We need an end-of-arm tool for take-out robots on injection moulding presses: an air-driven gripper that lifts the moulding off the ejectors, presses a steel insert into the empty cavity and carries two small inserts on its back. We service these cells at customers' plants and will build the tools ourselves, about 20 a year, at €4,500 each for parts and labour. Each tool serves one mould, but moulds get revised, so a technician must be able to shift the pick points on site with hex keys. Nothing may work loose and drop into the mould.

The robot clamps a 100 mm square plate with 45° bevels on two opposite edges, 5 mm high above a 0.5 mm land. That joint passes no air or signals. The robot has the valves, clean air at 6 bar, vacuum at -0.6 bar and 24 V; the lines must be impossible to swap. Keep the tool under 2.5 kg empty and within 350 mm high, 200 wide and 230 deep, hoses on and everything extended.

The moulding weighs 1 kg when the robot adds 1 g, or 0.5 kg at 3 g. It has four flat pads to hold it by: two of 30 mm, 119 apart and 81.5 above the clamping face, and two of 20 mm, 113 apart and 202 higher. It can sit 8 mm out in depth. The main insert weighs 0.1 kg, sits 83.5 above the lower pads and 7 off centre, and has two 8 mm holes, 15 deep, 34 apart one above the other. It needs 90 N over a 40 mm stroke at 200 mm/s. The small inserts have an 8 mm round shank, weigh 0.15 kg each and sit 104 apart, one above the other. Each needs 33 N and a full travel of 4 mm per side. The robot must know whether each is held, and when the main insert's stroke is at either end.

The designer's answer:

The heaviest demand on the moulding's grip is the same in both cases. 1 kg at 1 g plus gravity is 1 × 2 × 9.81 = 20 N, and 0.5 kg at 3 g plus gravity is also 20 N, acting across the pads. The other large load is the insert stroke: at least 90 N, whose reaction bends whatever frame I build.

**A frame that can be reset on site**

A single milled plate would be stiff and simple, but every mould revision would need a new one. Slotted profile with nuts can be moved, but the nuts have to be fished along the slots. I choose a ladder of 18 mm profile with a dovetail rail on all four faces. Split clamps go on from the side at any point and slide once loosened.

Two 300 mm uprights stand 73 mm apart on the robot plate, with two 153 mm crossbars in front. The plate has matching rails milled into it, and pairs of 4 mm gussets grip plate and upright together.

If one upright takes the whole 106 N of the pusher, 157 mm above the plate's rails, the bending stress is 106 × 157 / 560 mm³ = 30 MPa, against 170 MPa at yield and about 70 MPa in fatigue for 6063-T6. Deflection is 106 × 157³ / (3 × 69,000 × 5,050) = 0.4 mm. The pusher also sits 29.5 mm to the side of that upright, so some twist comes on top; that needs measuring. At the foot, 16.6 N m over a 48 mm gusset leg is about 350 N. Five M4 screws along the rails, at 0.8 N m, clamp each gusset pair with roughly 5 kN; a sixth, in the middle, closes on a spacer.

The cost aim favours this frame too. Uprights and crossbars are the same section sawn to length, and one cross clamp serves eight joints. At 160 pairs a year that clamp is milled from 7075, which suits its small jaws and threads. Nothing we make needs a casting or moulding tool.

**Holding the moulding**

The upper pads allow 16 mm cups. Four of those would pull 0.06 × 4 × 201 = 48 N and hold 24 N sideways at friction 0.5, barely above the 20 N load. The lower pads have room for 26 mm cups, so I use two of each: 0.06 × 466π = 88 N of pull, 44 N sideways, a factor of 2.2. This counts the full lip diameter, so it needs a test on real mouldings.

Each cup rides on an 8 mm stainless stem with 10 mm of sprung travel, against the 8 mm asked for. The spring rate is 70,000 × 0.8⁴ / (8 × 10.6³ × 4) = 0.75 N/mm, which gives 3 N at rest and about 11 N fully in. Two flanged bronze bushes guide the stem and a pin in a keyway stops it turning. Vacuum enters the head ahead of the stem, so no sliding seal is needed. One manifold feeds all four cups, which saves lines. The price is that one badly leaking cup weakens the other three. That could drop the moulding, so each cup needs a flow-stop valve; with a large cup lost, 0.5 × 0.06 × 933 = 28 N is left against the 20 N.

**Pressing the insert without using up the mould opening**

A 12 mm cylinder gives 0.9 × 0.6 × 113 = 61 N, too little. A 16 mm bore gives 109 N after 10% seal friction, or 106 N once the feed tube through the piston is subtracted. That leaves 16 N above the 90 for guide friction and throttled exhaust, or about 1 bar on the rod side's 151 mm².

The body with its cover is 81 mm long. Kept wholly ahead of the uprights, it would have to move 54 mm forward and the tool would be 257 mm deep. So I pass it between the uprights, clamped to one of them.

Two hardened 8 mm rods, 34 mm apart, run in ball bushings over 41 mm of length and carry the cross plate. They continue 13 mm beyond it as the pins for the insert's holes, so the guides and the locators are the same parts. At full stroke the rods still fill both bushings. The pins carry the insert's weight, and vacuum inside a 16 × 1.5 O-ring holds it on with 0.06 × π × 17.5² / 4 = 14 N, against 0.1 × 4 × 9.81 = 4 N. That vacuum comes through a fixed tube, the hollow piston rod and a vented screw, so no hose moves with the plate. A puff of air down the same way releases the insert.

Fully out, the round face is 5 mm past the upper cup lips when those are pushed right in. If the cups touch the mould first, they must give about 5 mm before the face draws level with them.

The thrust runs along the body's own rail, so only friction holds the pusher in its clamp. One M4 at 1.2 N m gives about 1,500 N on the diagonal, 1,060 N across the rail, and 2 × 1,060 × 0.15 = 320 N of hold against 106 N.

**Two small grippers on the back**

Pivoting fingers would change angle as they close; sliding jaws keep the 8 mm seats parallel. In each gripper a 16 mm piston pushes a hardened cam with two slanting slots. 6 mm of piston closes each jaw by 4 mm, so 109 N becomes 109 × 1.5 / 2 = 82 N per jaw before friction. I estimate 40 N left at the finger. At 33 N and friction 0.15, two sides hold 10 N, against 0.15 × 4 × 9.81 = 6 N.

The jaws are 42CrMo4, hardened and ground on their feet, in a hard anodised 7075 T-slot. Both grippers hook onto a flat vertical rail behind one upright. On an 8 mm insert each jaw has 1.5 mm left to travel, so a switch reading the piston's magnet can tell held from open and from shut empty.

**Lines, making and service**

The robot joint passes nothing, so a plate behind the frame carries a keyed eight-way air coupling and a junction box. The lines are one 6 mm vacuum hose and seven 4 mm hoses. Four switch leads end in the box, and one M12 plug goes on to the robot.

Most blocks are milled from 6061, most round parts are turned, and the cover plates are laser cut. Cup holders and gripper bodies are 7075, hard anodised.

Assembly starts with uprights and gussets on the plate, then the lower crossbar, the bench-built pusher, the upper crossbar and the manifold. The rear rail, coupling arm, grippers and cup units follow, then caps, their set screws and hoses. In service a cup unscrews with its nipple, a stem comes out once its clip is off, and a gripper, once it is vented and its hoses and switch are unplugged, lifts off after two M4 screws.

**Check against the brief**

- Robot plate, pad positions and insert positions: met. The plate is 100 mm square with 5 mm bevels over a 0.5 mm land; the cups are 119 and 113 mm apart, 81.5 and 283.5 up; the pusher is 165 up and 7 off centre, the grippers 104 apart. The pins and the insert's holes are both 8 mm, though: I need the holes' tolerance to size the tips.
- Size: 313 mm high against 350 and 203 deep against 230 with the pusher out, met as modelled. About 180 wide against 200 over the hoses, to be confirmed once they are tied. All three must be checked again with the missing valves and plugs fitted and the robot's lines plugged in.
- Mass: estimated at 1.6 to 1.9 kg against 2.5, without those valves and plugs; to be weighed with them.
- Moulding: factor 2.2 by calculation; friction and the sharing of load between the cups to be tested, also with a large cup left open. Holding on while one cup leaks badly is missed without the flow-stop valves; their place, and the flow at which they close, have to be worked out.
- Depth error: met, 10 mm against 8. The lower lips sit 1.5 mm behind the upper ones, which leaves 8.5 mm once all four cups touch.
- Insert stroke: 40 mm met; 106 N against 90 by calculation; the back pressure at 200 mm/s has to be worked out, and the speed set on the throttles and tested.
- Small inserts: full travel of 4 mm per side met, of which 2.5 mm is clearance around an 8 mm shank; 33 N to be tested, with 40 N estimated, and so is the hold on an insert that overhangs the fingers. Keeping hold when air is lost is missed without the check valves.
- Sensing: two switches report the ends of the pusher's stroke. One on each gripper must be taught with an insert in place; telling held from empty is to be tested.
- Resetting with hex keys: met for the cups as far as the hoses reach, between 54 and 67 mm off centre, though the two on a crossbar change height together; a longer move needs longer hoses, and a new holder or crossbar where two clamps would meet, a pushed-in stem hit the upright or a clamp run off its bar. The pusher and the grippers can't be shifted sideways. Will a revision ever move the inserts that way? It would take new mountings.
- Lines that can't be swapped: met where the robot plugs in, by the keyed coupling and coded plug. On the tool itself the seven 4 mm hoses are alike, and so are the four switch plugs, so there it is missed. I mark both ends of each, but marks don't prevent a swap: the pusher and each gripper need their own keyed plug for hoses and leads, with all other ends fixed for good, at the ports and switches as well as in coupling and box. Bulk and cost are to be worked out.
- Nothing loose: missed at the cups, which are only pushed on. They must be bought moulded onto their screwed nipples and changed with them, if both sizes are sold that way, which is to be checked. Every screw and stud takes threadlocker. Glue hardly grips the polyethylene end caps, so an M2.5 set screw, tapped into the profile, crosses the peg of each. All this, stem clips included, is to be proved in running. The threadlocker must be renewed whenever a clamp is moved or a cup changed.
- €4,500: not costed; to be priced before release. Sawn profile, the repeated clamp, standard bought parts and no dedicated tooling serve it.

The main trade-offs are clamps that hold by friction and grippers with no spring, which let go if air is lost. A falling insert can injure, so each gripper needs a pilot-operated check valve at its closing port, with a hand vent to be opened before service. How long the little air behind the piston keeps its grip must be tested, and room for the valves and their pilot hoses has to be worked out. Lost vacuum drops the moulding too: does the robot's supply have a check valve and a vacuum switch? If not, it needs both.

Not yet in the model that follows:

- Needed before release: the valves for cups and grippers, the keyed plugs, and the fixing of the cups.
- Can wait: new mountings, if you want sideways shifts.

design.py (build123d, millimetres) builds the pieces and their assembly, and ends with product, the parts list, where each made piece names the folder of its shop programs. Its other words: bodies: what moves as one, the first standing still; joins: how the copies of a body hold; joints: a tree, each at 0 in the pose drawn; stops: copies that meet at the end of a range; loops: pins that close a linkage; springs: their two ends; cables: drawn only; order: each copy with the way it comes from, and how far; show: about six seconds of the product at work; stands: false if it is held, hung or bolted down; mounted: what a wall, door or bench holds; along: threaded on before the wire is fixed; part_of: the larger machine; carries: the load of its use; yearly: how many are made in a year; spec: the ratings, loads, sizes and flows of such a product; drives: what moves each axis; tools: tool points with their payload. Part 1 of 3:

FILE: design.py
"""Pneumatic insertion and extraction gripper: the end-of-arm tool of a take-out robot on an injection moulding press.

A ladder of dovetail profiles carries four sprung suction cups and a guided insert pusher in front,
and two parallel grippers behind. Every broad face of a profile is a rail, and split clamps grip the rails.
"""
import math
from collections import namedtuple
from functools import cache

from build123d import *


# Threads
G18 = 9.73  # ISO 228 G1/8
PITCH = {2: 0.4, 2.5: 0.45, 3: 0.5, 4: 0.7, 5: 0.8, 6: 1, 8: 1, G18: 0.907}  # M8 x 1 on the sensor plugs
TAP_DRILL = {2: 1.6, 2.5: 2.05, 3: 2.5, 4: 3.3, 5: 4.2, 6: 5, G18: 8.8}
RELIEF = {5: (3.8, 1.3), 6: (4.6, 1.5)}  # at the root of a stud: diameter, length
CLEAR = {2: 2.4, 2.5: 2.9, 3: 3.4, 4: 4.5, 5: 5.5}
CAP_HEAD = {2: (3.8, 1.5), 2.5: (4.5, 2), 3: (5.5, 2.5), 4: (7, 3)}  # ISO 4762: head, key
SUNK_HEAD, SUNK_KEY = 11.2, 3  # ISO 10642 M5
PIN_TIGHT = 0.02  # dowels are pressed into reamed holes
LEAD = 0.4  # lead-in chamfer of bores and shafts
SEAL_LEAD = 60  # cone of a lead-in that an O-ring passes

# Dovetail rails and the jaws that grip them; flanks at 45 degrees
RAIL_W, WIDE_W, RAIL_H, RAIL_TIP = 12.5, 17.5, 2.5, 0.5
MARK_W, MARK_H = 0.6, 0.25  # centre line of a profile's face, and the line through a clamp's screws
JAW_H, JAW_LAND = 2.2, 0.3
GAP = 8  # between two rails that one clamp joins
SLIT = 0.8

# Changer plate, size 100
PLATE, PLATE_T, PLATE_LAND = 100, 8, 0.5
PLATE_FLOOR = PLATE_T - RAIL_H
RAIL_END_R = 3
POCKET_W, POCKET_L, POCKET_R, POCKET_H, POCKET_FILLET, POCKET_Y = 16, 40, 6.5, 4.2, 4, 23

# Frame
PROFILE = 18
PROFILE_BORE = 12.5
UPRIGHT_L, UPRIGHT_X, UPRIGHT_Y = 300, 36.5, 7
BAR_L, BAR_Z = 153, (258.5, 106.5)
BAR_Y = UPRIGHT_Y - PROFILE - GAP
REAR_W, REAR_T, REAR_L, REAR_Z = 30, 12, 157, 119
REAR_VOIDS = [(0, 10.4, 9, 2), (-10.1, 6.8, 4, 1.5), (10.1, 6.8, 4, 1.5)]  # place, width, depth, corner
REAR_Y = UPRIGHT_Y + PROFILE / 2 + GAP + REAR_T / 2
CAP_T, CAP_CORNER = 2, 2.6
CAP_PEG, CAP_WALL, CAP_PLAY, CAP_RIB, CAP_RIBS = 6, 1.4, 0.6, 0.6, (-2.5, -5)
CAP_TIGHT = 0.08  # the ribs are 0.4 over size when free, and are drawn as pressed in
SET_D, SET_L, SET_KEY, SET_Z = 2.5, 12, 1.3, 3.45  # the set screw crosses a cap's peg midway between its ribs, and its hole nicks both

# Gussets, measured from the corner where the two rail faces meet
GUSSET_L, GUSSET_TOE, GUSSET_T, GUSSET_GAP = 48, 6, 4, 10
GUSSET_EDGE, GUSSET_GRID = 4, 19
GUSSET_HOLES = [(GUSSET_EDGE + i * GUSSET_GRID, GUSSET_EDGE + j * GUSSET_GRID) for i, j in ((1, 1), (0, 0), (1, 0), (2, 0), (0, 1), (0, 2))]
GUSSET_GROOVE = (RAIL_W - GUSSET_GAP) / 2
SLOPE_GROOVE, SLOPE_GROOVE_EDGE = 0.7, 1.3  # depth, and distance from the long edge
WINDOW_EDGE, WINDOW_RIB, WINDOW_SLOPE, WINDOW_BOSS, WINDOW_R = 3.5, 5, 45, 5.1, 1.75
SPACER_D = 6.5

# Split clamps: square, corner cut off, rail on top, shift of the rail below
Clamp = namedtuple("Clamp", "size corner top shift")
CROSS_CLAMP = Clamp(19, 6.5, RAIL_W, 0)
PUSHER_CLAMP = Clamp(25, 7, WIDE_W, 3)
NUT_SPLIT, CLAMP_TIP = 0.5, 1.5
DIMPLE_D, DIMPLE_H, DIMPLE_X, DIMPLE_Z = 2, 0.6, -2, 3.5  # on the tapped half of a cross clamp
RAIL_CLAMP_L, RAIL_CLAMP_Z, RAIL_CLAMP_SCREWS = 26, 197, (-7, 7)

# Loose jaws: rail, length, outer face from the rail's middle, depth, screws from the rail's face and along it
Jaw = namedtuple("Jaw", "rail length outer depth screw_z screw_y")
HEEL, HEEL_PLAY = 1.2, 0.15  # the screw takes up the play, and the jaw pivots on its heel
MOUNT_JAW = Jaw(WIDE_W, 28, 15, 9, 4.5, (-7.5, 7.5))
DISTRIBUTOR_JAW = Jaw(WIDE_W, 20, 15, 10.5, 6, (0,))
MANIFOLD_JAW = Jaw(RAIL_W, 20, 9.5, 8, 4.2, (0,))

# Vacuum manifold, from the middle of the upper crossbar's rear face
MANIFOLD_DROP, MANIFOLD_FRONT, MANIFOLD_TOP = 36.5, 12.5, 9.3
MANIFOLD_PORTS, MANIFOLD_PORT_Z = (-17, -29), -7
FEED_ANGLE, FEED_RUN, FEED_FACE, FEED_X, MANIFOLD_STEP, GALLERY_SUNK = 30, 23, 15, -21, -24, 1.5

# Distributor: an arm on the rear rail that carries the tool's two connectors, from the middle of the rail's back face
DISTRIBUTOR_Z = 202
ARM_ROOT, ARM_KNEE, ARM_L, ARM_BACK, ARM_T, ARM_R, ARM_SCREWS = 13, 30, 42, 20, 9, 5.5, (-5, 5)

# Coupling plate, from the middle of the arm's end face
PANEL_T, PANEL_W, PANEL_TOP, PANEL_BOTTOM, PANEL_R, PANEL_WINDOW = 3, 37, 33, -53, 3, (17, -34.5, 21, 11)
PANEL_NOTCH, PANEL_SLANT = 7, (-14, -30)  # room for the rear switch's lead
COUPLING_AT, COUPLING_W, COUPLING_H, COUPLING_L, COUPLING_BACK, COUPLING_PLAY = (17, 3), 21, 40, 16, 2, 0.4
COUPLING_PITCH, COUPLING_SCREW, COUPLING_EAR, COUPLING_EAR_T = 9.5, 25, 8, 6
JUNCTION_AT, JUNCTION_W, JUNCTION_H, JUNCTION_T, JUNCTION_SCREW, M12_X = (17, -48), 46, 18, 13.5, 9, 11
SOCKET_PITCH, SOCKET_L, SENSOR_PLUG_D, SENSOR_PLUG_L = 11, 5, 9.5, 22

# Cup units, from the holder's front face
CUP_X, HOLDER_Y = (56.5, 59.5), -34.5
HOLDER_D, HOLDER_L, HOLDER_FLAT, HOLDER_DROP = 16, 28, 7, 8
SPRING_SEAT_D, SPRING_SEAT_H = 12.2, 4
BUSH_SEAT, BUSH_D, BUSH_L, BUSH_FLANGE_D, BUSH_FLANGE = 10, 10.02, 6, 12, 1  # the seat is 10 H7, and the bush is sold over size
STEM_D, STEM_PLAY, STEM_COLLAR, HEAD_Z, CUP_TRAVEL = 8, 0.04, 9.4, 13.5, 10
STEM_FRONT, NUT_AF, NUT_T = 9.5, 8, 2.5  # the head's lock nut, ISO 4035 M5, lies inside the spring
CLIP_GROOVE, CLIP_GROOVE_W, CLIP_T, STEM_TAIL = 6, 0.75, 0.7, 2.5  # DIN 6799 size 6
KEY_D, KEY_L, KEY_Z, KEY_HEAD_D, KEY_HEAD, KEY_SUNK, KEYWAY_W, KEYWAY_FLOOR = 2.5, 5, -19.5, 4, 0.8, 0.9, 2.6, 1.5  # guard against turning
SPRING_D, SPRING_WIRE, SPRING_COILS, SPRING_FREE = 11.4, 0.8, 4, 21.5
SPRING_L = HEAD_Z + SPRING_SEAT_H
HEAD_AF, HEAD_L, HEAD_COLLAR, HEAD_BACK_D, HEAD_FRONT_D, HEAD_PORT = 12, 15, 2, 11.5, 9, 7.5
HEAD_STUD = 10.5
NIPPLE_AF, NIPPLE_L = 8, 4.5
NIPPLE_STUD, NIPPLE_BORE, BARB_D, BARB_L, BEAD_D, BEAD_L = 6.3, 2, 5.2, 5, 6.5, 2.5
SMALL_CUP_D, SMALL_CUP_H, LARGE_CUP_D, LARGE_CUP_H = 16, 20, 26, 18.5
HEAD_TURN, ELBOW_TURN = (7, -35, 50, -11), (29, 3, -15, 14)  # where the heads are locked, and where the hoses turn the swivels

# Push-in fittings
PORT_STUD, SEAL_T, SEAL_FREE = 3.8, 0.5, 0.6  # the sealing washer, squeezed and free
CUP_Z = HEAD_Z + HEAD_L + SEAL_T + NIPPLE_L
HOSE_D, SMALL_HOSE_D, LEAD_D = 6, 4, 2.2
FITTING_L, SMALL_FITTING_L, FEED_FITTING_L, FEED_STUD = 13.5, 10.5, 9, 6
ELBOW_BASE, ELBOW_H, ELBOW_L = 4, 17.5, 18.5
RING_L, SMALL_RING_L = 3, 2.1

# Both cylinders
BORE, PLUG_PLAY, GLUE_PLAY = 16, 0.05, 0.1
PISTON_RING, PISTON_GROOVE_D, GROOVE_W, CORD = 13.5, 13.6, 2, 1.5
PLUG_L, PLUG_NOSE_D, PLUG_NOSE = 2.4, 12, 2.8  # from the mouth of the bore
PLUG_RING, PLUG_CORD, PLUG_GROOVE_Z, PLUG_GROOVE_W = 14.5, 1, 0.6, 1.3
REAR_PORT, AIR_HOLE, PORT_WALL = 4.2, 1.2, 7

# Pusher, from the middle of the body's front face
PUSHER_W, PUSHER_H, PUSHER_L, PUSHER_CORNER = 20, 53, 55, 3
PUSHER_X = -UPRIGHT_X + PROFILE / 2 + GAP + RAIL_H + PUSHER_W / 2
PUSHER_Y, PUSHER_Z = -29, 165
SIDE_POCKET_D, SIDE_POCKET_H, SIDE_POCKET_Z = 11, 5, -11.5
GUIDE_Y, GUIDE_D, GUIDE_TIP = 17, 8, 27
BUSHING_D, BUSHING_L, SHORT_BUSHING_L = 15, 24, 17  # LM8UU, and LM8SUU behind it
BUSHING_SEAT, BUSHING_FLOOR, GUIDE_HOLE = 15.02, 44, 10  # 15 H7 once anodised
STOP_D, STOP_T = 16.5, 2
STOP_SPIGOT_D, STOP_SPIGOT, STOP_BORE, STOP_RELIEF_D, STOP_RELIEF = 15.06, 2.9, 8.6, 12.5, 0.5
BUMPER_D, BUMPER_BORE, CROSS_Z = 12, 7.7, 6
CROSS_W, CROSS_H, CROSS_T, CROSS_BULGE_W, CROSS_BULGE_H, CROSS_SLIT, CROSS_SCREW_Y = 14, 54, 8, 22, 13, 1.5, 24
FACE_D, FACE_RING, FACE_PROUD = 19, 16, 0.2
FACE_SEAT, FACE_SCREW_L, VENT_D = 3, 16, 2
FACE_LIP_D, FACE_LIP, FACE_REBATE, FACE_ROOT_R = 16.7, 0.2, 1.2, 0.2  # half dovetail for the O-ring, undercut at 45 degrees
GLAND_FLANGE_D, GLAND_FLANGE = 17, 1
GLAND_BORE = 8.03  # reamed over size: it closes as the gland is pressed in
STROKE, FRONT_WALL, INNER_BUMPER, INNER_BUMPER_D = 40, 18, 1.5, 14.5  # takes the face 5 past the cups when they are pushed right in
BARREL_L, BARREL_H, BOSS_W, BOSS_H = 78, 23, 17, 5  # the cylinder and its port boss run on behind the guide block
GLAND_D, GLAND_L, GLAND_RING, GLAND_GROOVE_Z, ROD_GROOVE_Z = 12, 11, 10.5, -9.3, -5
ROD_D, ROD_BORE, ROD_PLAY, ROD_FLATS = 8, 3, 0.04, 7
PISTON_L, PISTON_PLAY, PISTON_SPIGOT_D, PISTON_SPIGOT, ROD_STUD = 10, 0.1, 9, 3, 7
PISTON_Z = -FRONT_WALL - INNER_BUMPER - STROKE
TUBE_D, TUBE_WALL, TUBE_L, TUBE_SEAT, TUBE_PLAY, TUBE_GROOVE_D, TUBE_LAND = 2.5, 0.3, 54, 6, 0.1, 4.1, 1.2  # feeds the hollow rod
FEED_FLANGE_D, FEED_FLANGE, FEED_BOSS_D, FEED_BOSS = 17.4, 0.8, 10, 9.5
COVER_T, COVER_SCREWS = 3, [(x, y) for x in (-7, 7) for y in (-8.5, 8.5)]
SWITCH_T, SWITCH_L, SWITCH_SENSE = 4.5, 14, 6  # the switch senses 6 behind its screw
MAGNET_Z = PISTON_Z - PISTON_L - PISTON_SPIGOT / 2
SWITCH_SCREWS = [(side, MAGNET_Z + out + SWITCH_SENSE) for side, out in ((1, STROKE), (-1, 0))]
PUSHER_PORTS, THROTTLE_TURN = (-FRONT_WALL - 0.9, REAR_PORT - BARREL_L), (60, 0)

# Grippers, from the middle of the body's rear face
GRIPPER_Z = (253.5, 149.5)
GRIP_W, GRIP_H, GRIP_L, GUIDE_L, JAW_STROKE = 22, 30, 17, 14.5, 4
MOUNT_T, MOUNT_H = 17, 31
GRIP_PORTS = [(-3.5, REAR_PORT), (-1, 12.9)]
GRIP_DOWELS = [(-4.5, 12), (-4.5, 8), (4.5, 10)]
NOTCH_W, NOTCH_H, NOTCH_Y = 3, 0.8, (-9.5, 0, 9.5)
END_COVER_T, END_SCREW_X, END_SCREW_Z = 0.8, 8.3, 10.5
SENSOR_T, SENSOR_H, SENSOR_L, SENSOR_Z, SENSOR_SCREW_Y, SENSOR_SCREW_Z = 3, 24, 17, 7.5, 8.5, 22
FINGER_Z, FINGER_ROOT, FINGER_L, FINGER_GAP, FINGER_SCREW, FINGER_CORNER = 32, 12, 21.5, 0.5, 6.5, 3
SIGHT_D, SIGHT_Z, SIGHT_ANGLES = 2, 19, (-45, -15, 15, 45)
TAB_W, TAB_Y, TAB_T = 8, 8.5, 3.5
INSERT_D, JAW_RESERVE = 8, 1.5  # seat for the insert, and the stroke that a jaw has left on it
GRIP_STROKE, GRIP_ROD_D, GRIP_PISTON_L, GRIP_PISTON_PLAY, MAGNET_D, MAGNET_T = 6, 5, 4.3, 0.2, 8, 2
GRIP_GLAND_SEAT, GRIP_GLAND_PLAY, GRIP_FLANGE_D, GRIP_FLANGE = 9, 0.03, 12, 0.7
GRIP_NOSE_SUNK = 0.4  # the gland's nose ends under the floor that the jaws slide on
CHAMBER = PLUG_NOSE + GRIP_PISTON_L + GRIP_STROKE + GRIP_FLANGE
PILOT_D, PILOT_H, PILOT_PLAY = 18, 2, 0.04  # the plug's flange centres the body on the mount
DOWEL_D, DOWEL_L, REAR_DOWEL, FRONT_DOWEL = 2.5, 6, (0, -12), (8.4, -5.5)
GRIP_BOLTS = [(x, y) for x in (-8.3, 8.3) for y in (-12, 12)]
BOLT_SEAT, BOLT_SINK_D = 3, 5
GUIDE_FLOOR, SLOT_W, SLOT_H, SLIDE_PLAY, WELL_W, WELL_L = 3.5, 12, 8, 0.06, 5.5, 24.4
JAW_INNER, JAW_L, JAW_NOSE, JAW_BRIDGE, FORK_PLAY = 0.2, 14.4, 2.8, 1.2, 0.3
CAM_T, CAM_L, CAM_FOOT, CAM_MARGIN, CAM_SEAT, CAM_PLAY, PIN_D, PIN_L, PIN_Y = 5, 10.7, 9, 2.4, 8, 0.08, 2.5, 10, 7.5
CAM_SPIGOT_D, CAM_SPIGOT = 4, 1.3
CAM_SEAT_W, CAM_CORNER = 4.6, 0.8  # the flat under the screw's head, between the round corners of its notch
PIN_PLAY = 0.05  # the pin is set in the hardened jaw with retaining compound
CAM_ROOM = 0.2  # the piston stops before the cam meets anything, and before a pin meets the end of its slot
CAM_Z = GRIP_L + CAM_ROOM
PIN_Z = CAM_Z + CAM_MARGIN + GRIP_STROKE
JAW_FORK_Z = CAM_Z + GRIP_STROKE + CAM_L + CAM_ROOM
JAW_FRONT = JAW_FORK_Z + JAW_BRIDGE
PISTON_OUT = (0, GRIP_STROKE)
JAW_OPEN = [JAW_STROKE * (1 - out / GRIP_STROKE) for out in PISTON_OUT for _ in "AB"]

# Hose clips
CLIP_Z, CLIP_W, CLIP_L, CLIP_BASE, CLIP_BRIDGE, TIE_W = (176, 155), 17, 15, 2, 5, 2.5

# A hole: mouth, direction, diameter, depth at full diameter, tapped length, drill point
Drill = namedtuple("Drill", "at along d depth tapped point", defaults=(0, 118))
X, Y, Z = Vector(1, 0, 0), Vector(0, 1, 0), Vector(0, 0, 1)
UP = (Align.CENTER, Align.CENTER, Align.MIN)


def frame(origin, x, z):
    return Plane(origin, x_dir=x, z_dir=z).location


def facing(origin, z):
    return Plane(origin, z_dir=z).location


def drill(*holes):
    for hole in holes:
        r = (TAP_DRILL[hole.d] if hole.tapped else hole.d) / 2
        with Locations(facing(hole.at, hole.along)):
            Cylinder(r, hole.depth, align=UP, mode=Mode.SUBTRACT)
            if hole.tapped:
                Cylinder(hole.d / 2, hole.tapped, align=UP, mode=Mode.SUBTRACT)
            if hole.point < 180:
                with Locations((0, 0, hole.depth)):
                    Cone(r, 0, r / math.tan(math.radians(hole.point / 2)), align=UP, mode=Mode.SUBTRACT)


def through(at, along, d, length, tapped=False):
    return Drill(at, along, d, length, length if tapped else 0, 180)


def dowel_hole(at, along, d, depth):
    """Reamed to a shoulder, over a pilot hole that goes deeper."""
    return [Drill(at, along, d, depth, 0, 180), Drill(at, along, round(d - 0.2, 1), depth + 0.6, 0, 140)]


def lead_in(at, along, d, size=LEAD, angle=90):
    with Locations(facing(at, along)):
        Cone(d / 2 + size, d / 2, size / math.tan(math.radians(angle / 2)), align=UP, mode=Mode.SUBTRACT)


def outline(points, plane=Plane.XY, rounds=()):
    """A closed outline; rounds gives (corner, radius)."""
    with BuildSketch(plane) as sketch:
        Polygon(*points, align=None)
        for corner, radius in rounds:
            fillet(sketch.vertices().sort_by_distance((*points[corner], 0))[0], radius)
    return Sketch([f if f.normal_at().dot(plane.z_dir) > 0 else -f for f in sketch.sketch.faces()])


def turn(points, rounds=(), mode=Mode.ADD):
    """Revolves (radius, z) points about Z."""
    revolve(outline(points, Plane.XZ, rounds), Axis.Z, mode=mode)


def hexagon(af, z, length, mode=Mode.ADD):
    with BuildSketch(Plane.XY.offset(z)) as sketch:
        RegularPolygon(af / 2, 6, major_radius=False)
    extrude(sketch.sketch, length, mode=mode)


def block(x, y, z, mode=Mode.ADD):
    """A box between the pairs of limits."""
    with Locations((sum(x) / 2, sum(y) / 2, sum(z) / 2)):
        Box(abs(x[1] - x[0]), abs(y[1] - y[0]), abs(z[1] - z[0]), mode=mode)


def rail(width, marked=False):
    """A rail from its right neck over the face, which lies at v = 0, to its left neck."""
    tip = width / 2
    side = [(tip - RAIL_H + RAIL_TIP, -RAIL_H), (tip, -RAIL_TIP), (tip - RAIL_TIP, 0)]
    mark = [(MARK_W / 2, 0), (0, -MARK_H), (-MARK_W / 2, 0)] if marked else []
    return side + mark + [(-u, v) for u, v in reversed(side)]


def screw_line(x, z):
    """The fine groove through the screws, up a clamp's outer face."""
    return [(x, z - MARK_H), (x - MARK_H, z), (x, z + MARK_H)]


def jaw_root(width):
    return width / 2 + RAIL_TIP


def jaw_lip(width):
    return jaw_root(width) - JAW_H + JAW_LAND


def jaw(width, side=1):
    """A jaw's inner face, from the rail's face to the jaw's tip."""
    return [(side * jaw_root(width), 0), (side * jaw_lip(width), JAW_LAND - JAW_H), (side * jaw_lip(width), -JAW_H)]


def jaw_seat(kind):
    """The face that a loose jaw's heel bears on."""
    return jaw_lip(kind.rail) - SLIT


def jaw_threads(kind, tapped, depth):
    return [Drill((jaw_seat(kind), y, kind.screw_z), -X, 4, depth, tapped) for y in kind.screw_y]


# ---------------------------------------------------------------- frame

RAIL_XS = (-UPRIGHT_X, 0, UPRIGHT_X)
POCKETS = [(x * UPRIGHT_X / 2, y * POCKET_Y) for x in (-1, 1) for y in (-1, 1)]
BEVEL = PLATE_FLOOR - PLATE_LAND


def plate_pockets():
    with BuildSketch(Plane.XY.offset(PLATE_FLOOR)) as sketch:
        with Locations(*POCKETS):
            RectangleRounded(POCKET_W, POCKET_L, POCKET_R)
    return sketch.sketch


def make_base_plate():
    half = PLATE / 2
    rails = [(x + u, PLATE_T + v) for x in reversed(RAIL_XS) for u, v in rail(RAIL_W)]
    with BuildPart() as part:
        section = [(-half, 0), (half, 0), (half, PLATE_LAND), (half - BEVEL, PLATE_FLOOR), *rails, (BEVEL - half, PLATE_FLOOR), (-half, PLATE_LAND)]
        extrude(outline(section, Plane.XZ), half, both=True)
        with BuildSketch(Plane.XY.offset(PLATE_FLOOR)):
            Rectangle(PLATE, PLATE)
            with Locations(*[(x, 0) for x in RAIL_XS]):
                RectangleRounded(2 * jaw_root(RAIL_W), PLATE, RAIL_END_R, mode=Mode.SUBTRACT)
        extrude(amount=RAIL_H, mode=Mode.SUBTRACT)
        extrude(plate_pockets(), -POCKET_H, mode=Mode.SUBTRACT)
        fillet(part.edges().filter_by_position(Axis.Z, PLATE_FLOOR - POCKET_H - 0.01, PLATE_FLOOR - POCKET_H + 0.01), POCKET_FILLET)
    return part.part


def square_section():
    core = PROFILE / 2 - RAIL_H
    side = [(core, core)] + [(u, PROFILE / 2 + v) for u, v in rail(RAIL_W, marked=True)]
    return side + [(-v, u) for u, v in side] + [(-u, -v) for u, v in side] + [(v, -u) for u, v in side]


def flat_section():
    core = REAR_T / 2 - RAIL_H
    side = [(REAR_W / 2, core)] + [(u, REAR_T / 2 + v) for u, v in rail(WIDE_W, marked=True)] + [(-REAR_W / 2, core)]
    return side + [(-u, -v) for u, v in side]


def square_profile(length, set_screws):
    with BuildPart() as part:
        extrude(outline(square_section()), length)
        drill(through((0, 0, 0), Z, PROFILE_BORE, length), *[through((-PROFILE / 2, 0, z), X, SET_D, PROFILE / 2, True) for z in set_screws])
    return part.part


def make_upright():
    return square_profile(UPRIGHT_L, [UPRIGHT_L - SET_Z])


def make_crossbar():
    return square_profile(BAR_L, [SET_Z, BAR_L - SET_Z])


def make_rear_rail():
    with BuildPart() as part:
        extrude(outline(flat_section()), REAR_L)
        with BuildSketch():
            for x, width, depth, corner in REAR_VOIDS:
                with Locations((x, 0)):
                    RectangleRounded(width, depth, corner)
        extrude(amount=REAR_L, mode=Mode.SUBTRACT)
        drill(*[through((-REAR_W / 2, 0, z), X, SET_D, REAR_W / 2, True) for z in (SET_Z, REAR_L - SET_Z)])
    return part.part


def end_cap(width, depth, void):
    """Two soft ribs on the hollow peg grip the profile's void, and a set screw in the profile crosses the peg."""
    with BuildPart() as part:
        with BuildSketch() as sketch:
            Rectangle(width, depth)
            chamfer(sketch.vertices(), CAP_CORNER)
            fillet(sketch.vertices(), 2)
        extrude(amount=CAP_T)
        fillet(part.faces().sort_by(Axis.Z)[-1].edges(), 0.8)
        extrude(offset(void, -CAP_PLAY / 2, mode=Mode.PRIVATE), -CAP_PEG)
        chamfer(part.faces().sort_by(Axis.Z)[0].edges(), LEAD)
        for z in CAP_RIBS:
            extrude(Pos(0, 0, z) * offset(void, CAP_TIGHT / 2, mode=Mode.PRIVATE), CAP_RIB)
        extrude(offset(void, -CAP_WALL, mode=Mode.PRIVATE), -CAP_PEG, mode=Mode.SUBTRACT)
        drill(through((-width / 2, 0, -SET_Z), X, CLEAR[SET_D], width / 2))
    return part.part


def make_end_cap():
    return end_cap(PROFILE, PROFILE, Circle(PROFILE_BORE / 2))


def make_rail_cap():
    return end_cap(REAR_W, REAR_T, RectangleRounded(*REAR_VOIDS[0][1:]))


GUSSET_OUTLINE = [(-JAW_H, -JAW_H), (GUSSET_L, -JAW_H), (GUSSET_L, GUSSET_TOE), (GUSSET_TOE, GUSSET_L), (-JAW_H, GUSSET_L)]


SLOPE_GROOVE_AT = GUSSET_L + GUSSET_TOE - SLOPE_GROOVE_EDGE * math.sqrt(2)  # where it crosses a rail's face


def gusset_windows():
    apex = (WINDOW_SLOPE - WINDOW_RIB) / 2
    with BuildSketch() as sketch:
        Polygon((WINDOW_EDGE, WINDOW_EDGE + WINDOW_RIB), (apex, apex + WINDOW_RIB), (WINDOW_EDGE, WINDOW_SLOPE - WINDOW_EDGE), align=None)
        offset(amount=-WINDOW_R)
        with Locations(*GUSSET_HOLES):
            Circle(WINDOW_BOSS + WINDOW_R, mode=Mode.SUBTRACT)
        offset(amount=WINDOW_R)
        mirror(about=Plane((0, 0, 0), z_dir=(1, -1, 0)))
    return sketch.sketch


def gusset_holes(tapped):
    return [through((u, v, GUSSET_T), -Z, 4 if tapped else CLEAR[4], GUSSET_T, tapped) for u, v in GUSSET_HOLES]


def gusset(tapped):
    """A V groove along each leg takes the tip of a rail."""
    slope = Plane((SLOPE_GROOVE_AT / 2, SLOPE_GROOVE_AT / 2, 0), x_dir=(1, 1, 0), z_dir=(1, -1, 0))
    with BuildPart() as part:
        extrude(outline(GUSSET_OUTLINE, rounds=[(k, 1) for k in (1, 2, 3, 4)]), GUSSET_T)
        extrude(gusset_windows(), GUSSET_T, dir=Z, mode=Mode.SUBTRACT)
        for plane, at, depth in ((Plane.XZ, -RAIL_TIP, GUSSET_GROOVE), (Plane.YZ, -RAIL_TIP, GUSSET_GROOVE), (slope, 0, SLOPE_GROOVE)):
            groove = [(at - depth, GUSSET_T), (at, GUSSET_T - depth), (at + depth, GUSSET_T)]
            extrude(outline(groove, plane), GUSSET_L + 1, both=True, mode=Mode.SUBTRACT)
        drill(*gusset_holes(tapped))
    return part.part


def make_gusset():
    return gusset(False)


def make_tapped_gusset():
    return gusset(True)


def make_gusset_spacer():
    with BuildPart() as part:
        Cylinder(SPACER_D / 2, GUSSET_GAP, align=UP)
        drill(through((0, 0, 0), Z, CLEAR[4], GUSSET_GAP))
    return part.part


# ---------------------------------------------------------------- clamps

DIAGONAL = Vector(1, 1, 0).normalized()


def clamp_face(kind):
    """From the clamp's middle to the cut corner, along the screw."""
    return (kind.size - kind.corner) / math.sqrt(2)


def clamp_split(nut):
    return -NUT_SPLIT if nut else NUT_SPLIT + SLIT


def clamp_outline(kind, nut):
    h = kind.size / 2
    end = clamp_split(nut) * math.sqrt(2) - h + CLAMP_TIP
    return [(end, h - CLAMP_TIP), (h - CLAMP_TIP, end), (h, end), (h, h - kind.corner), (h - kind.corner, h), (end, h)]


def clamp_holes(kind, nut):
    start, length = DIAGONAL * clamp_split(nut), clamp_face(kind) - clamp_split(nut)
    if not nut:
        return [through(start, DIAGONAL, CLEAR[4], length)]
    if kind is CROSS_CLAMP:
        return [Drill(start, DIAGONAL, 4, 8, 6.9, 140)]
    return [Drill(DIAGONAL * clamp_face(kind), -DIAGONAL, 5, 3), through(start, DIAGONAL, 4, length, True)]


def clamp_half(kind, nut):
    """Each half has one jaw for the rail above and one for the rail below; the diagonal screw closes both."""
    shift, far = -kind.shift if nut else kind.shift, -kind.size
    with BuildPart() as part:
        extrude(outline(clamp_outline(kind, nut)), GAP / 2 + JAW_H, both=True)
        above = [(u, GAP / 2 - v) for u, v in [(far, 0), *jaw(kind.top), (far, -JAW_H)]]
        extrude(outline(above, Plane.XZ), kind.size, both=True, mode=Mode.SUBTRACT)
        below = [(u + shift, v - GAP / 2) for u, v in [(far, 0), *jaw(RAIL_W), (far, -JAW_H)]]
        extrude(outline(below, Plane.YZ), kind.size, both=True, mode=Mode.SUBTRACT)
        drill(*clamp_holes(kind, nut))
    return part.part


def make_cross_clamp():
    return clamp_half(CROSS_CLAMP, False)


DIMPLE = Drill((DIMPLE_X, CROSS_CLAMP.size / 2, DIMPLE_Z), -Y, DIMPLE_D, DIMPLE_H)


def make_cross_clamp_nut():
    with BuildPart() as part:
        add(clamp_half(CROSS_CLAMP, True))
        drill(DIMPLE)
    return part.part


def make_pusher_clamp():
    return clamp_half(PUSHER_CLAMP, False)


def make_pusher_clamp_nut():
    return clamp_half(PUSHER_CLAMP, True)


def rail_clamp_holes(nut):
    return [through((REAR_W / 2, y, 0), -X, 4 if nut else CLEAR[4], (REAR_W - SLIT) / 2, nut) for y in RAIL_CLAMP_SCREWS]


def rail_clamp_section(nut):
    """The wide rail lies above the plain half, and below the tapped one, which is fitted upside down."""
    upper, lower = (RAIL_W, WIDE_W) if nut else (WIDE_W, RAIL_W)
    above = [(u, GAP / 2 - v) for u, v in [(SLIT / 2, 0), *jaw(upper), (REAR_W / 2, -JAW_H)]]
    below = [(u, v - GAP / 2) for u, v in [(SLIT / 2, 0), *jaw(lower), (REAR_W / 2, -JAW_H)]]
    return below + screw_line(REAR_W / 2, 0) + above[::-1]


def rail_clamp_half(nut):
    with BuildPart() as part:
        extrude(outline(rail_clamp_section(nut), Plane.XZ), RAIL_CLAMP_L / 2, both=True)
        drill(*rail_clamp_holes(nut))
    return part.part


def make_rail_clamp():
    return rail_clamp_half(False)


def make_rail_clamp_nut():
    return rail_clamp_half(True)


def loose_jaw_holes(kind):
    return [through((kind.outer, y, kind.screw_z), -X, CLEAR[4], kind.outer - jaw_lip(kind.rail)) for y in kind.screw_y]


def loose_jaw(kind):
    """The screw lies between the heel and the rail, and presses on both."""
    lip, heel, step = jaw_lip(kind.rail), jaw_seat(kind) + HEEL_PLAY, kind.depth - HEEL
    with BuildPart() as part:
        section = [(lip, 0), *jaw(kind.rail), (kind.outer, -JAW_H), *screw_line(kind.outer, kind.screw_z),
                   (kind.outer, kind.depth), (heel, kind.depth), (heel, step), (lip, step)]
        extrude(outline(section, Plane.XZ), kind.length / 2, both=True)
        drill(*loose_jaw_holes(kind))
    return part.part


def make_mount_jaw():
    return loose_jaw(MOUNT_JAW)


def make_distributor_jaw():
    return loose_jaw(DISTRIBUTOR_JAW)


def make_manifold_jaw():
    return loose_jaw(MANIFOLD_JAW)


# ---------------------------------------------------------------- air blocks

FEED_WAY = Vector(math.sin(math.radians(FEED_ANGLE)), 0, math.cos(math.radians(FEED_ANGLE)))
FEED_MOUTH = Vector(FEED_X, 0, MANIFOLD_PORT_Z) + FEED_WAY * FEED_RUN
MANIFOLD_W = MANIFOLD_JAW.length
MANIFOLD_CROSS = [through((x, MANIFOLD_W / 2, MANIFOLD_PORT_Z), -Y, 5, MANIFOLD_W, True) for x in MANIFOLD_PORTS]
MANIFOLD_FEED = Drill(FEED_MOUTH, -FEED_WAY, G18, FEED_RUN, 7)  # opens the upper cross bore
GALLERY_SINK = through((-MANIFOLD_DROP, 0, MANIFOLD_PORT_Z), X, 8.5, GALLERY_SUNK)
GALLERY_X = GALLERY_SUNK - MANIFOLD_DROP
MANIFOLD_GALLERY = Drill((GALLERY_X, 0, MANIFOLD_PORT_Z), X, 5, *[x - GALLERY_X for x in MANIFOLD_PORTS])  # joins both cross bores to the feed
MANIFOLD_THREADS = jaw_threads(MANIFOLD_JAW, 7.8, 9.5)


def manifold_section():
    along = Vector(FEED_WAY.Z, 0, -FEED_WAY.X) * FEED_FACE / 2
    high, low, seat = FEED_MOUTH + along, FEED_MOUTH - along, jaw_seat(MANIFOLD_JAW)
    return [(seat, 0), *jaw(RAIL_W, -1), (-MANIFOLD_TOP, -JAW_H), (-MANIFOLD_TOP, -MANIFOLD_FRONT), (-MANIFOLD_DROP, -MANIFOLD_FRONT),
            (-MANIFOLD_DROP, 0), (MANIFOLD_STEP, 0), (MANIFOLD_STEP, low.Z), (low.X, low.Z), (high.X, high.Z), (seat, high.Z)]


def make_manifold():
    with BuildPart() as part:
        extrude(outline(manifold_section(), Plane.XZ), MANIFOLD_W / 2, both=True)
        drill(*MANIFOLD_CROSS, MANIFOLD_FEED, GALLERY_SINK, MANIFOLD_GALLERY, *MANIFOLD_THREADS)
    return part.part


DISTRIBUTOR_H = DISTRIBUTOR_JAW.length
DISTRIBUTOR_THREADS = jaw_threads(DISTRIBUTOR_JAW, 9, 11)
ARM_THREADS = [Drill((-ARM_L, y, ARM_BACK), X, 4, 10, 8.2) for y in ARM_SCREWS]


def make_distributor():
    seat, depth, near, far = jaw_seat(DISTRIBUTOR_JAW), DISTRIBUTOR_JAW.depth, ARM_BACK - ARM_T / 2, ARM_BACK + ARM_T / 2
    section = [(-ARM_KNEE, near), (-ARM_L, near), (-ARM_L, far), (2 - ARM_KNEE, far), (1 - ARM_ROOT, depth), (seat, depth), (seat, 0), *jaw(WIDE_W, -1), (-ARM_ROOT, -JAW_H)]
    with BuildPart() as part:
        extrude(outline(section, Plane.XZ, [(0, ARM_R), (4, ARM_R)]), DISTRIBUTOR_H / 2, both=True)
        drill(*DISTRIBUTOR_THREADS, *ARM_THREADS)
    return part.part


COUPLING_SCREWS = [(COUPLING_AT[0], COUPLING_AT[1] + side * COUPLING_SCREW) for side in (-1, 1)]
JUNCTION_SCREWS = [(JUNCTION_AT[0] + side * JUNCTION_SCREW, JUNCTION_AT[1]) for side in (-1, 1)]
PANEL_HOLES = [*[(0, y, CLEAR[4]) for y in ARM_SCREWS], *[(x, y, CLEAR[3]) for x, y in COUPLING_SCREWS + JUNCTION_SCREWS]]


def panel_windows():
    with BuildSketch() as sketch:
        with Locations(COUPLING_AT):
            RectangleRounded(COUPLING_W + COUPLING_PLAY, COUPLING_H + COUPLING_PLAY, PANEL_R)
        with Locations(PANEL_WINDOW[:2]):
            RectangleRounded(*PANEL_WINDOW[2:], PANEL_R)
    return sketch.sketch


def make_coupling_plate():
    front, notch, rear = [x - ARM_T / 2 for x in (0, PANEL_NOTCH, PANEL_W)]
    corners = [(rear, PANEL_BOTTOM), (rear, PANEL_TOP), (front, PANEL_TOP), (front, PANEL_SLANT[0]), (notch, PANEL_SLANT[1]), (notch, PANEL_BOTTOM)]
    with BuildPart() as part:
        extrude(outline(corners, rounds=[(k, PANEL_R) for k in range(len(corners))]), PANEL_T)
        extrude(panel_windows(), PANEL_T, mode=Mode.SUBTRACT)
        drill(*[through((x, y, 0), Z, d, PANEL_T) for x, y, d in PANEL_HOLES])
    return part.part


# The coupling's ways: column, row, hose
COUPLING_WAYS = {"cups": (-1, 2, HOSE_D), "upper open": (1, 3, SMALL_HOSE_D), "upper shut": (-1, 3, SMALL_HOSE_D), "lower open": (1, 0, SMALL_HOSE_D),
                 "lower shut": (-1, 0, SMALL_HOSE_D), "pusher back": (-1, 1, SMALL_HOSE_D), "pusher out": (1, 1, SMALL_HOSE_D), "insert": (1, 2, SMALL_HOSE_D)}
COUPLING_PORTS = {name: (column * COUPLING_PITCH / 2, (row - 1.5) * COUPLING_PITCH, -PANEL_T - COUPLING_BACK) for name, (column, row, _) in COUPLING_WAYS.items()}


def make_coupling():
    """The tool's half: push-in sockets behind, and a keyway beside the mouths, so that the robot's half goes on one way only."""
    back = -PANEL_T - COUPLING_BACK
    with BuildPart() as part:
        with BuildSketch(Plane.XY.offset(back)):
            RectangleRounded(COUPLING_W, COUPLING_H, PANEL_R)
        extrude(amount=COUPLING_L)
        with BuildSketch():
            SlotCenterToCenter(2 * COUPLING_SCREW, COUPLING_EAR, rotation=90)
        extrude(amount=COUPLING_EAR_T)
        block((COUPLING_W / 2 - 1.5, COUPLING_W), (-1.5, 1.5), (2, COUPLING_L), Mode.SUBTRACT)
        for name, at in COUPLING_PORTS.items():
            d = COUPLING_WAYS[name][2]
            drill(through(at, Z, d, 10), through(at, Z, d - 1.5, COUPLING_L))
        drill(*[through((0, side * COUPLING_SCREW, 0), Z, 3, COUPLING_EAR_T) for side in (-1, 1)])
    return part.part


SOCKETS = [frame(((k - 1.5) * SOCKET_PITCH, -JUNCTION_H / 2, JUNCTION_T / 2), X, -Y) for k in range(4)]
PLUG_PINS = [(-1.7, 0), (1.7, 0), (0, 1.7)]  # IEC 61076-2-104, three poles, which go in one way only


def make_junction_box():
    with BuildPart() as part:
        with BuildSketch():
            RectangleRounded(JUNCTION_W, JUNCTION_H, 1)
        extrude(amount=JUNCTION_T)
        with Locations((M12_X, 0, JUNCTION_T)):
            Cylinder(6, 11, align=UP)  # M12 plug, IEC 61076-2-101, A-coded
        drill(through((M12_X, 0, JUNCTION_T + 11), -Z, 8.5, 7))
        block((M12_X - 0.6, M12_X + 0.6), (3.3, 5), (JUNCTION_T + 4, JUNCTION_T + 10))
        for socket in SOCKETS:
            drill(through(socket.position, Y, 8, SOCKET_L + 1.5), *[through((socket * Pos(x, y)).position, Y, 1.1, SOCKET_L + 3.5) for x, y in PLUG_PINS])
        drill(*[through((side * JUNCTION_SCREW, 0, 0), Z, 3, 6.5) for side in (-1, 1)])
    return part.part


def make_sensor_plug():
    r = SENSOR_PLUG_D / 2
    with BuildPart() as part:
        turn([(0, -SOCKET_L), (3.6, -SOCKET_L), (4, 0.4 - SOCKET_L), (4, 0), (r, 0), (r, 6), (r - 0.5, 6.5), (r - 0.5, 15), (2.2, SENSOR_PLUG_L), (0, SENSOR_PLUG_L)])
        with Locations(*[(x, y, -SOCKET_L - 3) for x, y in PLUG_PINS]):
            Cylinder(0.5, 3, align=UP)
    return part.part


# ---------------------------------------------------------------- cup units

KEY_HOLE = through((0, -HOLDER_DROP, KEY_Z), Y, KEY_D - PIN_TIGHT, HOLDER_DROP - BUSH_SEAT / 2 + 0.3)
KEY_SINK = through(KEY_HOLE.at, Y, KEY_HEAD_D + 0.2, KEY_SUNK)
BUSH_SHOULDERS = [((0, 0, -SPRING_SEAT_H - BUSH_FLANGE), -Z), ((0, 0, BUSH_FLANGE - HOLDER_L), Z)]  # each bush is pressed in as far as its flange


def make_cup_holder():
    with BuildPart() as part:
        with BuildSketch():
            Circle(HOLDER_D / 2)
            with Locations((0, RAIL_H - HOLDER_DROP)):
                Rectangle(HOLDER_D, HOLDER_FLAT + HOLDER_DROP - RAIL_H, align=(Align.CENTER, Align.MIN), mode=Mode.INTERSECT)
        extrude(amount=-HOLDER_L)
        foot = Vector(RAIL_W / 2 + 0.25, RAIL_H - HOLDER_DROP)
        side = foot.normalized().rotate(Axis.Z, math.degrees(math.acos(HOLDER_D / 2 / foot.length))) * HOLDER_D / 2
        flank = [(side.X, side.Y), (foot.X, foot.Y)]
        extrude(outline([*flank, *[(u, -HOLDER_DROP - v) for u, v in rail(RAIL_W)], *[(-x, y) for x, y in reversed(flank)]]), -HOLDER_L)
        drill(through((0, 0, 0), -Z, BUSH_SEAT, HOLDER_L), KEY_HOLE, KEY_SINK)
        for at, along in BUSH_SHOULDERS:
            drill(through(at, -along, SPRING_SEAT_D, HOLDER_L))
            lead_in(at, along, BUSH_SEAT, 0.3)
    return part.part


STEM_THREAD = Drill((0, 0, STEM_FRONT), -Z, 5, 11, 8.5)
STEM_STOP = CUP_TRAVEL - SPRING_SEAT_H


def stem_keyway():
    """Open at the tail, so that the stem comes out once its clip is off."""
    with BuildSketch(Plane.XZ.offset(KEYWAY_FLOOR)) as sketch:
        ends = -HOLDER_L - STEM_TAIL - KEYWAY_W, KEY_Z + CUP_TRAVEL + 0.5
        SlotCenterPoint((0, sum(ends) / 2), (0, ends[1]), KEYWAY_W)
    return sketch.sketch


def make_stem():
    r, tail, groove = (STEM_D - STEM_PLAY) / 2, -HOLDER_L - STEM_TAIL, -HOLDER_L - CLIP_T
    with BuildPart() as part:
        turn([(0, tail), (r - LEAD, tail), (r, tail + LEAD), (r, groove), (CLIP_GROOVE / 2, groove), (CLIP_GROOVE / 2, groove + CLIP_GROOVE_W), (r, groove + CLIP_GROOVE_W),
              (r, STEM_STOP), (STEM_COLLAR / 2, STEM_STOP), (STEM_COLLAR / 2, STEM_FRONT), (0, STEM_FRONT)])
        drill(STEM_THREAD)
        extrude(stem_keyway(), r, dir=-Y, mode=Mode.SUBTRACT)
    return part.part


def stud(z, length, way, d=5):
    """(radius, z) of a threaded stud from its tip to its shoulder at z, with chamfer and relief."""
    r, neck = RELIEF[d][0] / 2, z + way * RELIEF[d][1]
    return [(d / 2 - 0.6, z + way * length), (d / 2, z + way * (length - 0.6)), (d / 2, neck), (r, neck), (r, z)]


def hex_corner(af):
    return af / math.sqrt(3)


HEAD_BORE = Drill((0, 0, HEAD_L), -Z, 5, 9, 7.1)
HEAD_SIDE = Drill((0, HEAD_AF / 2, HEAD_PORT), -Y, 5, 6.5, 4.6)
HEAD_BACK = [(HEAD_BACK_D / 2, 0), (HEAD_BACK_D / 2, HEAD_COLLAR - 1), (hex_corner(HEAD_AF) + 0.1, HEAD_COLLAR + 0.3)]
HEAD_FRONT = [(hex_corner(HEAD_AF) + 0.1, HEAD_L - HEAD_COLLAR - 1.5), (HEAD_FRONT_D / 2, HEAD_L - 1), (HEAD_FRONT_D / 2, HEAD_L)]


def make_cup_head():
    with BuildPart() as part:
        turn([(0, -HEAD_STUD), *stud(0, HEAD_STUD, -1), *HEAD_BACK, *HEAD_FRONT, (0, HEAD_L)])
        hexagon(HEAD_AF, -HEAD_STUD, HEAD_STUD + HEAD_L, Mode.INTERSECT)
        drill(HEAD_BORE, HEAD_SIDE)
    return part.part


NIPPLE_HEX = [(NIPPLE_AF / 2 - 0.1, 0), (NIPPLE_AF / 2 + 0.7, 0.8), (NIPPLE_AF / 2 + 0.7, NIPPLE_L - 0.8), (NIPPLE_AF / 2 - 0.1, NIPPLE_L)]
NIPPLE_BEAD = [(r, NIPPLE_L + BARB_L + z) for r, z in ((BEAD_D / 2, 0), (BEAD_D / 2, 0.8), (BARB_D / 2 - 0.4, BEAD_L))]


def make_cup_nipple():
    bore, tip = NIPPLE_BORE / 2, NIPPLE_L + BARB_L + BEAD_L
    with BuildPart() as part:
        turn([(bore, -NIPPLE_STUD), *stud(0, NIPPLE_STUD, -1), *NIPPLE_HEX, (BARB_D / 2, NIPPLE_L), (BARB_D / 2, NIPPLE_L + BARB_L), *NIPPLE_BEAD, (bore, tip)])
        hexagon(NIPPLE_AF, -NIPPLE_STUD, NIPPLE_STUD + tip, Mode.INTERSECT)
    return part.part


def sleeve(outer, inner, length):
    with BuildPart() as part:
        Cylinder(outer / 2, length, align=UP)
        Cylinder(inner / 2, length, align=UP, mode=Mode.SUBTRACT)
    return part.part


def headed(d, length, head_d, head, bore=0):
    """A bush or pin whose head stands on z = 0."""
    with BuildPart() as part:
        turn([(bore / 2, -length), (d / 2 - 0.2, -length), (d / 2, 0.3 - length), (d / 2, 0), (head_d / 2, 0), (head_d / 2, head), (bore / 2, head)])
    return part.part


def make_stem_bush():
    return headed(BUSH_D, BUSH_L - BUSH_FLANGE, BUSH_FLANGE_D, BUSH_FLANGE, STEM_D)


def make_key_pin():
    return headed(KEY_D, KEY_L, KEY_HEAD_D, KEY_HEAD)


def make_lock_nut():
    with BuildPart() as part:
        hexagon(NUT_AF, 0, NUT_T)
        drill(through((0, 0, 0), Z, 5, NUT_T))
    return part.part


def make_plunger_spring():
    return sleeve(SPRING_D, SPRING_D - 2 * SPRING_WIRE, SPRING_L)


def make_stem_clip():
    with BuildPart() as part:
        with BuildSketch():
            Circle(6)
            Circle(CLIP_GROOVE / 2, mode=Mode.SUBTRACT)
            Polygon((0, -2.65), (2, -2.65), (6, -4), (6, 4), (2, 2.65), (0, 2.65), align=None, mode=Mode.SUBTRACT)
        extrude(amount=CLIP_T)
    return part.part


def make_small_cup():
    """16 mm, 1.5 folds, on a 5 mm nipple."""
    r, h = SMALL_CUP_D / 2, SMALL_CUP_H
    with BuildPart() as part:
        turn([(2.5, 0), (5.5, 0), (5.5, 9), (9.4, 13.2), (4.6, 16.6), (r, h - 0.6), (r, h), (r - 0.7, h), (3.4, 16.6), (7.9, 13.1), (3.4, 8.8), (3.4, BARB_L), (2.5, BARB_L)],
             [(1, 0.6), (2, 1.5), (3, 1.4), (4, 0.5), (8, 1.2), (9, 0.5)])
    return part.part


def make_large_cup():
    """26 mm, 2.5 folds, on a 5 mm nipple."""
    r, h = LARGE_CUP_D / 2, LARGE_CUP_H
    with BuildPart() as part:
        turn([(2.5, 0), (5.5, 0), (5.5, 2.2), (14.2, 6), (6.8, 9), (14.2, 12), (6.8, 15), (r, h - 0.7), (r, h), (r - 0.7, h), (4.6, 15), (11.6, 12), (4.6, 9), (11.6, 6), (7, 4), (4, BARB_L), (2.5, BARB_L)],
             [(1, 0.6), (3, 1.1), (4, 0.4), (5, 1.1), (6, 0.4), (10, 1.2), (11, 0.3), (12, 1.1), (13, 0.3)])
    return part.part


# ---------------------------------------------------------------- pusher

def port(at, along):
    return Drill(at, along, 5, 5.8, 4.55, 180)


def air_port(at, along, aside=0):
    """An M5 port in a wall of PORT_WALL, with the small hole that goes on into the bore."""
    return [port(at, along), Drill(Vector(at) + Z * aside, along, AIR_HOLE, PORT_WALL + 1.5)]


PLUG_R = (BORE - PLUG_PLAY) / 2
PLUG_FRONT = [(PLUG_R, PLUG_L - 0.3), (PLUG_R - 0.3, PLUG_L), (PLUG_NOSE_D / 2, PLUG_L), (PLUG_NOSE_D / 2, PLUG_NOSE)]


def ring_groove(inner, outer, z, width):
    turn([(inner / 2, z), (outer / 2, z), (outer / 2, z + width), (inner / 2, z + width)], mode=Mode.SUBTRACT)


FEED_END = -FEED_FLANGE - FEED_BOSS

FEED_RIM = FEED_FLANGE_D / 2 - 0.05  # bears on the shoulder outside the bore's lead-in
FEED_BACK = [(FEED_BOSS_D / 2 - LEAD, FEED_END), (FEED_BOSS_D / 2, FEED_END + LEAD), (FEED_BOSS_D / 2, -FEED_FLANGE), (FEED_RIM, -FEED_FLANGE)]
FEED_FRONT = [(FEED_RIM, 0), (PLUG_R, 0), *PLUG_FRONT]
FEED_PORT = port((0, 0, FEED_END), Z)
TUBE_HOLE = through((0, 0, PLUG_NOSE), -Z, TUBE_D + TUBE_PLAY / 2, TUBE_SEAT)


def make_feed_plug():
    """Shuts the pusher's cylinder, and holds the tube that takes vacuum and blow-off air into the rod."""
    with BuildPart() as part:
        turn([(VENT_D / 2, FEED_END), *FEED_BACK, *FEED_FRONT, (VENT_D / 2, PLUG_NOSE)])
        ring_groove(PLUG_RING, BORE, PLUG_GROOVE_Z, PLUG_GROOVE_W)
        drill(FEED_PORT, TUBE_HOLE)
    return part.part


def make_feed_tube():
    with BuildPart() as part:
        r, bore = TUBE_D / 2, TUBE_D / 2 - TUBE_WALL
        turn([(bore, 0), (r, 0), (r, TUBE_L - 0.6), (r - 0.2, TUBE_L), (bore, TUBE_L)])
    return part.part


BOSS_X = PUSHER_W / 2 + BOSS_H
SWITCH_X = PUSHER_W / 2 + BOSS_H / 2
PUSHER_COVER_HOLES = [Drill((x, y, -BARREL_L), Z, 3, 10, 8) for x, y in COVER_SCREWS]
PUSHER_PORT_HOLES = [hole for z in PUSHER_PORTS for hole in air_port((BOSS_X, 0, z), -X)]
PUSHER_SWITCH_HOLES = [Drill((SWITCH_X, side * BOSS_W / 2, z), -Y * side, 2.5, 6, 4.5) for side, z in SWITCH_SCREWS]
PUSHER_GUIDE_HOLES = [through((0, y, -PUSHER_L), Z, GUIDE_HOLE, PUSHER_L - BUSHING_FLOOR) for y in (-GUIDE_Y, GUIDE_Y)]
PUSHER_DOWEL_HOLE = Drill((7.5, 23.7, 0), -Z, 2.5, 4)


def make_pusher_body():
    w, h, c = PUSHER_W / 2, PUSHER_H / 2, PUSHER_CORNER
    section = [(w, -h), (w, h), (c - w, h), (-w, h - c), *[(-w - RAIL_H - v, u) for u, v in rail(WIDE_W)], (-w, c - h), (c - w, -h)]
    rear = (0, 0, -BARREL_L)
    with BuildPart() as part:
        extrude(outline(section), -PUSHER_L)
        block((-w, w), (-BARREL_H / 2, BARREL_H / 2), (-BARREL_L, 0))
        block((w, BOSS_X), (-BOSS_W / 2, BOSS_W / 2), (-BARREL_L, 0))
        drill(through(rear, Z, BORE, BARREL_L - FRONT_WALL), through(rear, Z, FEED_FLANGE_D, FEED_FLANGE), through(rear, Z, GLAND_D, BARREL_L))
        lead_in((0, 0, FEED_FLANGE - BARREL_L), Z, BORE, 0.3, SEAL_LEAD)
        lead_in((0, 0, 0), -Z, GLAND_D, LEAD, SEAL_LEAD)
        for y in (-GUIDE_Y, GUIDE_Y):
            drill(through((0, y, 0), -Z, BUSHING_SEAT, BUSHING_FLOOR))
            lead_in((0, y, 0), -Z, BUSHING_SEAT, 0.3)
        drill(through((-w - RAIL_H, 0, SIDE_POCKET_Z), X, SIDE_POCKET_D, SIDE_POCKET_H))
        drill(*PUSHER_GUIDE_HOLES, *PUSHER_COVER_HOLES, *PUSHER_PORT_HOLES, *PUSHER_SWITCH_HOLES, PUSHER_DOWEL_HOLE)
    return part.part


COVER_HOLES = [(0, 0, FEED_BOSS_D + 0.4), *[(x, y, CLEAR[3]) for x, y in COVER_SCREWS]]


def make_pusher_cover():
    with BuildPart() as part:
        with BuildSketch():
            RectangleRounded(PUSHER_W + 2, BARREL_H + 2, 3)
        extrude(amount=COVER_T)
        drill(*[through((x, y, 0), Z, d, COVER_T) for x, y, d in COVER_HOLES])
    return part.part


STOP_OUTSIDE = [(STOP_SPIGOT_D / 2 - 0.3, -STOP_SPIGOT), (STOP_SPIGOT_D / 2, 0.3 - STOP_SPIGOT), (STOP_SPIGOT_D / 2, 0), (STOP_D / 2, 0)]


def make_stop_ring():
    """Keeps the ball bushings in by their steel shells, and leads the bumper's blow into the body."""
    with BuildPart() as part:
        turn([(STOP_BORE / 2, -STOP_SPIGOT), *STOP_OUTSIDE, (STOP_D / 2, STOP_T), (STOP_BORE / 2, STOP_T)])
        drill(through((0, 0, -STOP_SPIGOT), Z, STOP_RELIEF_D, STOP_RELIEF))
    return part.part


GLAND_R = (GLAND_D + 0.05) / 2  # pressed in
ROD_SEAL_D = ROD_D + 2.4
GLAND_OUTSIDE = [(GLAND_R - LEAD, -GLAND_L), (GLAND_R, LEAD - GLAND_L), (GLAND_R, 0), (GLAND_FLANGE_D / 2, 0)]


def make_rod_gland():
    bore = GLAND_BORE / 2
    with BuildPart() as part:
        turn([(bore + 0.3, -GLAND_L), *GLAND_OUTSIDE, (GLAND_FLANGE_D / 2, GLAND_FLANGE), (bore, GLAND_FLANGE), (bore, 0.3 - GLAND_L)])
        ring_groove(GLAND_RING, GLAND_FLANGE_D, GLAND_GROOVE_Z, PLUG_GROOVE_W)
        ring_groove(ROD_D - 1, ROD_SEAL_D, ROD_GROOVE_Z, GROOVE_W)
    return part.part


def piston_rim(z0, z1, play):
    """(radius, z) of a piston's rim with its O-ring groove."""
    r, mid = (BORE - play) / 2, (z0 + z1) / 2
    g0, g1 = mid - GROOVE_W / 2, mid + GROOVE_W / 2
    return [(r - 0.3, z0), (r, z0 + 0.3), (r, g0), (PISTON_GROOVE_D / 2, g0), (PISTON_GROOVE_D / 2, g1), (r, g1), (r, z1 - 0.3), (r - 0.3, z1)]


PISTON_BACK = -PISTON_L - PISTON_SPIGOT
HUB_R = (PISTON_SPIGOT_D - GLUE_PLAY) / 2
PISTON_HUB = [(HUB_R - 0.3, PISTON_BACK), (HUB_R, PISTON_BACK + 0.3), (HUB_R, -PISTON_L)]  # takes the ring magnet
PISTON_RIM = piston_rim(-PISTON_L, 0, PISTON_PLAY)
PISTON_THREAD = Drill((0, 0, 0), -Z, 6, 9.3, 7.7, 180)
TUBE_GROOVE_Z = PISTON_BACK + TUBE_LAND


def make_pusher_piston():
    """Slides over the feed tube on an O-ring."""
    bore = (TUBE_D + TUBE_PLAY) / 2
    with BuildPart() as part:
        turn([(bore, PISTON_BACK), *PISTON_HUB, *PISTON_RIM, (bore, 0)])
        drill(PISTON_THREAD)
        ring_groove(TUBE_D, TUBE_GROOVE_D, TUBE_GROOVE_Z, PLUG_GROOVE_W)
        lead_in((0, 0, PISTON_BACK), Z, 2 * bore, 0.3)
    return part.part


ROD_L = CROSS_Z - PISTON_Z
ROD_THREAD = Drill((0, 0, ROD_L), -Z, 5, 12, 9.5)
ROD_FLATS_Z = (ROD_L - 4.5, ROD_L - 1)


def make_piston_rod():
    r, bore = (ROD_D - ROD_PLAY) / 2, ROD_BORE / 2
    with BuildPart() as part:
        turn([(bore, -ROD_STUD), *stud(0, ROD_STUD, -1, 6), (r, 0), (r, ROD_L - LEAD), (r - LEAD, ROD_L), (bore, ROD_L)])
        drill(ROD_THREAD)
        for side in (-1, 1):
            block((-r, r), (side * ROD_FLATS / 2, side * ROD_D), ROD_FLATS_Z, Mode.SUBTRACT)
    return part.part


GUIDE_TAIL = -BUSHING_FLOOR - STROKE  # at full stroke the rod still fills both bushings
GUIDE_ROD_L = GUIDE_TIP - GUIDE_TAIL


def make_guide_rod():
    """Its tip is one of the two pins that locate the insert."""
    with BuildPart() as part:
        Cylinder(GUIDE_D / 2, GUIDE_ROD_L, align=UP)
        chamfer(part.edges().filter_by(GeomType.CIRCLE), LEAD)
    return part.part


def cross_plate_outline():
    w, h, bw, bh = CROSS_W / 2, CROSS_H / 2, CROSS_BULGE_W / 2, CROSS_BULGE_H / 2
    side = [(w, -h), (w, w - bw - bh), (bw, -bh), (bw, bh), (w, bh + bw - w), (w, h)]
    return outline(side + [(-x, -y) for x, y in side], rounds=[(k, 3.5) for k in (1, 2, 3, 4, 7, 8, 9, 10)])
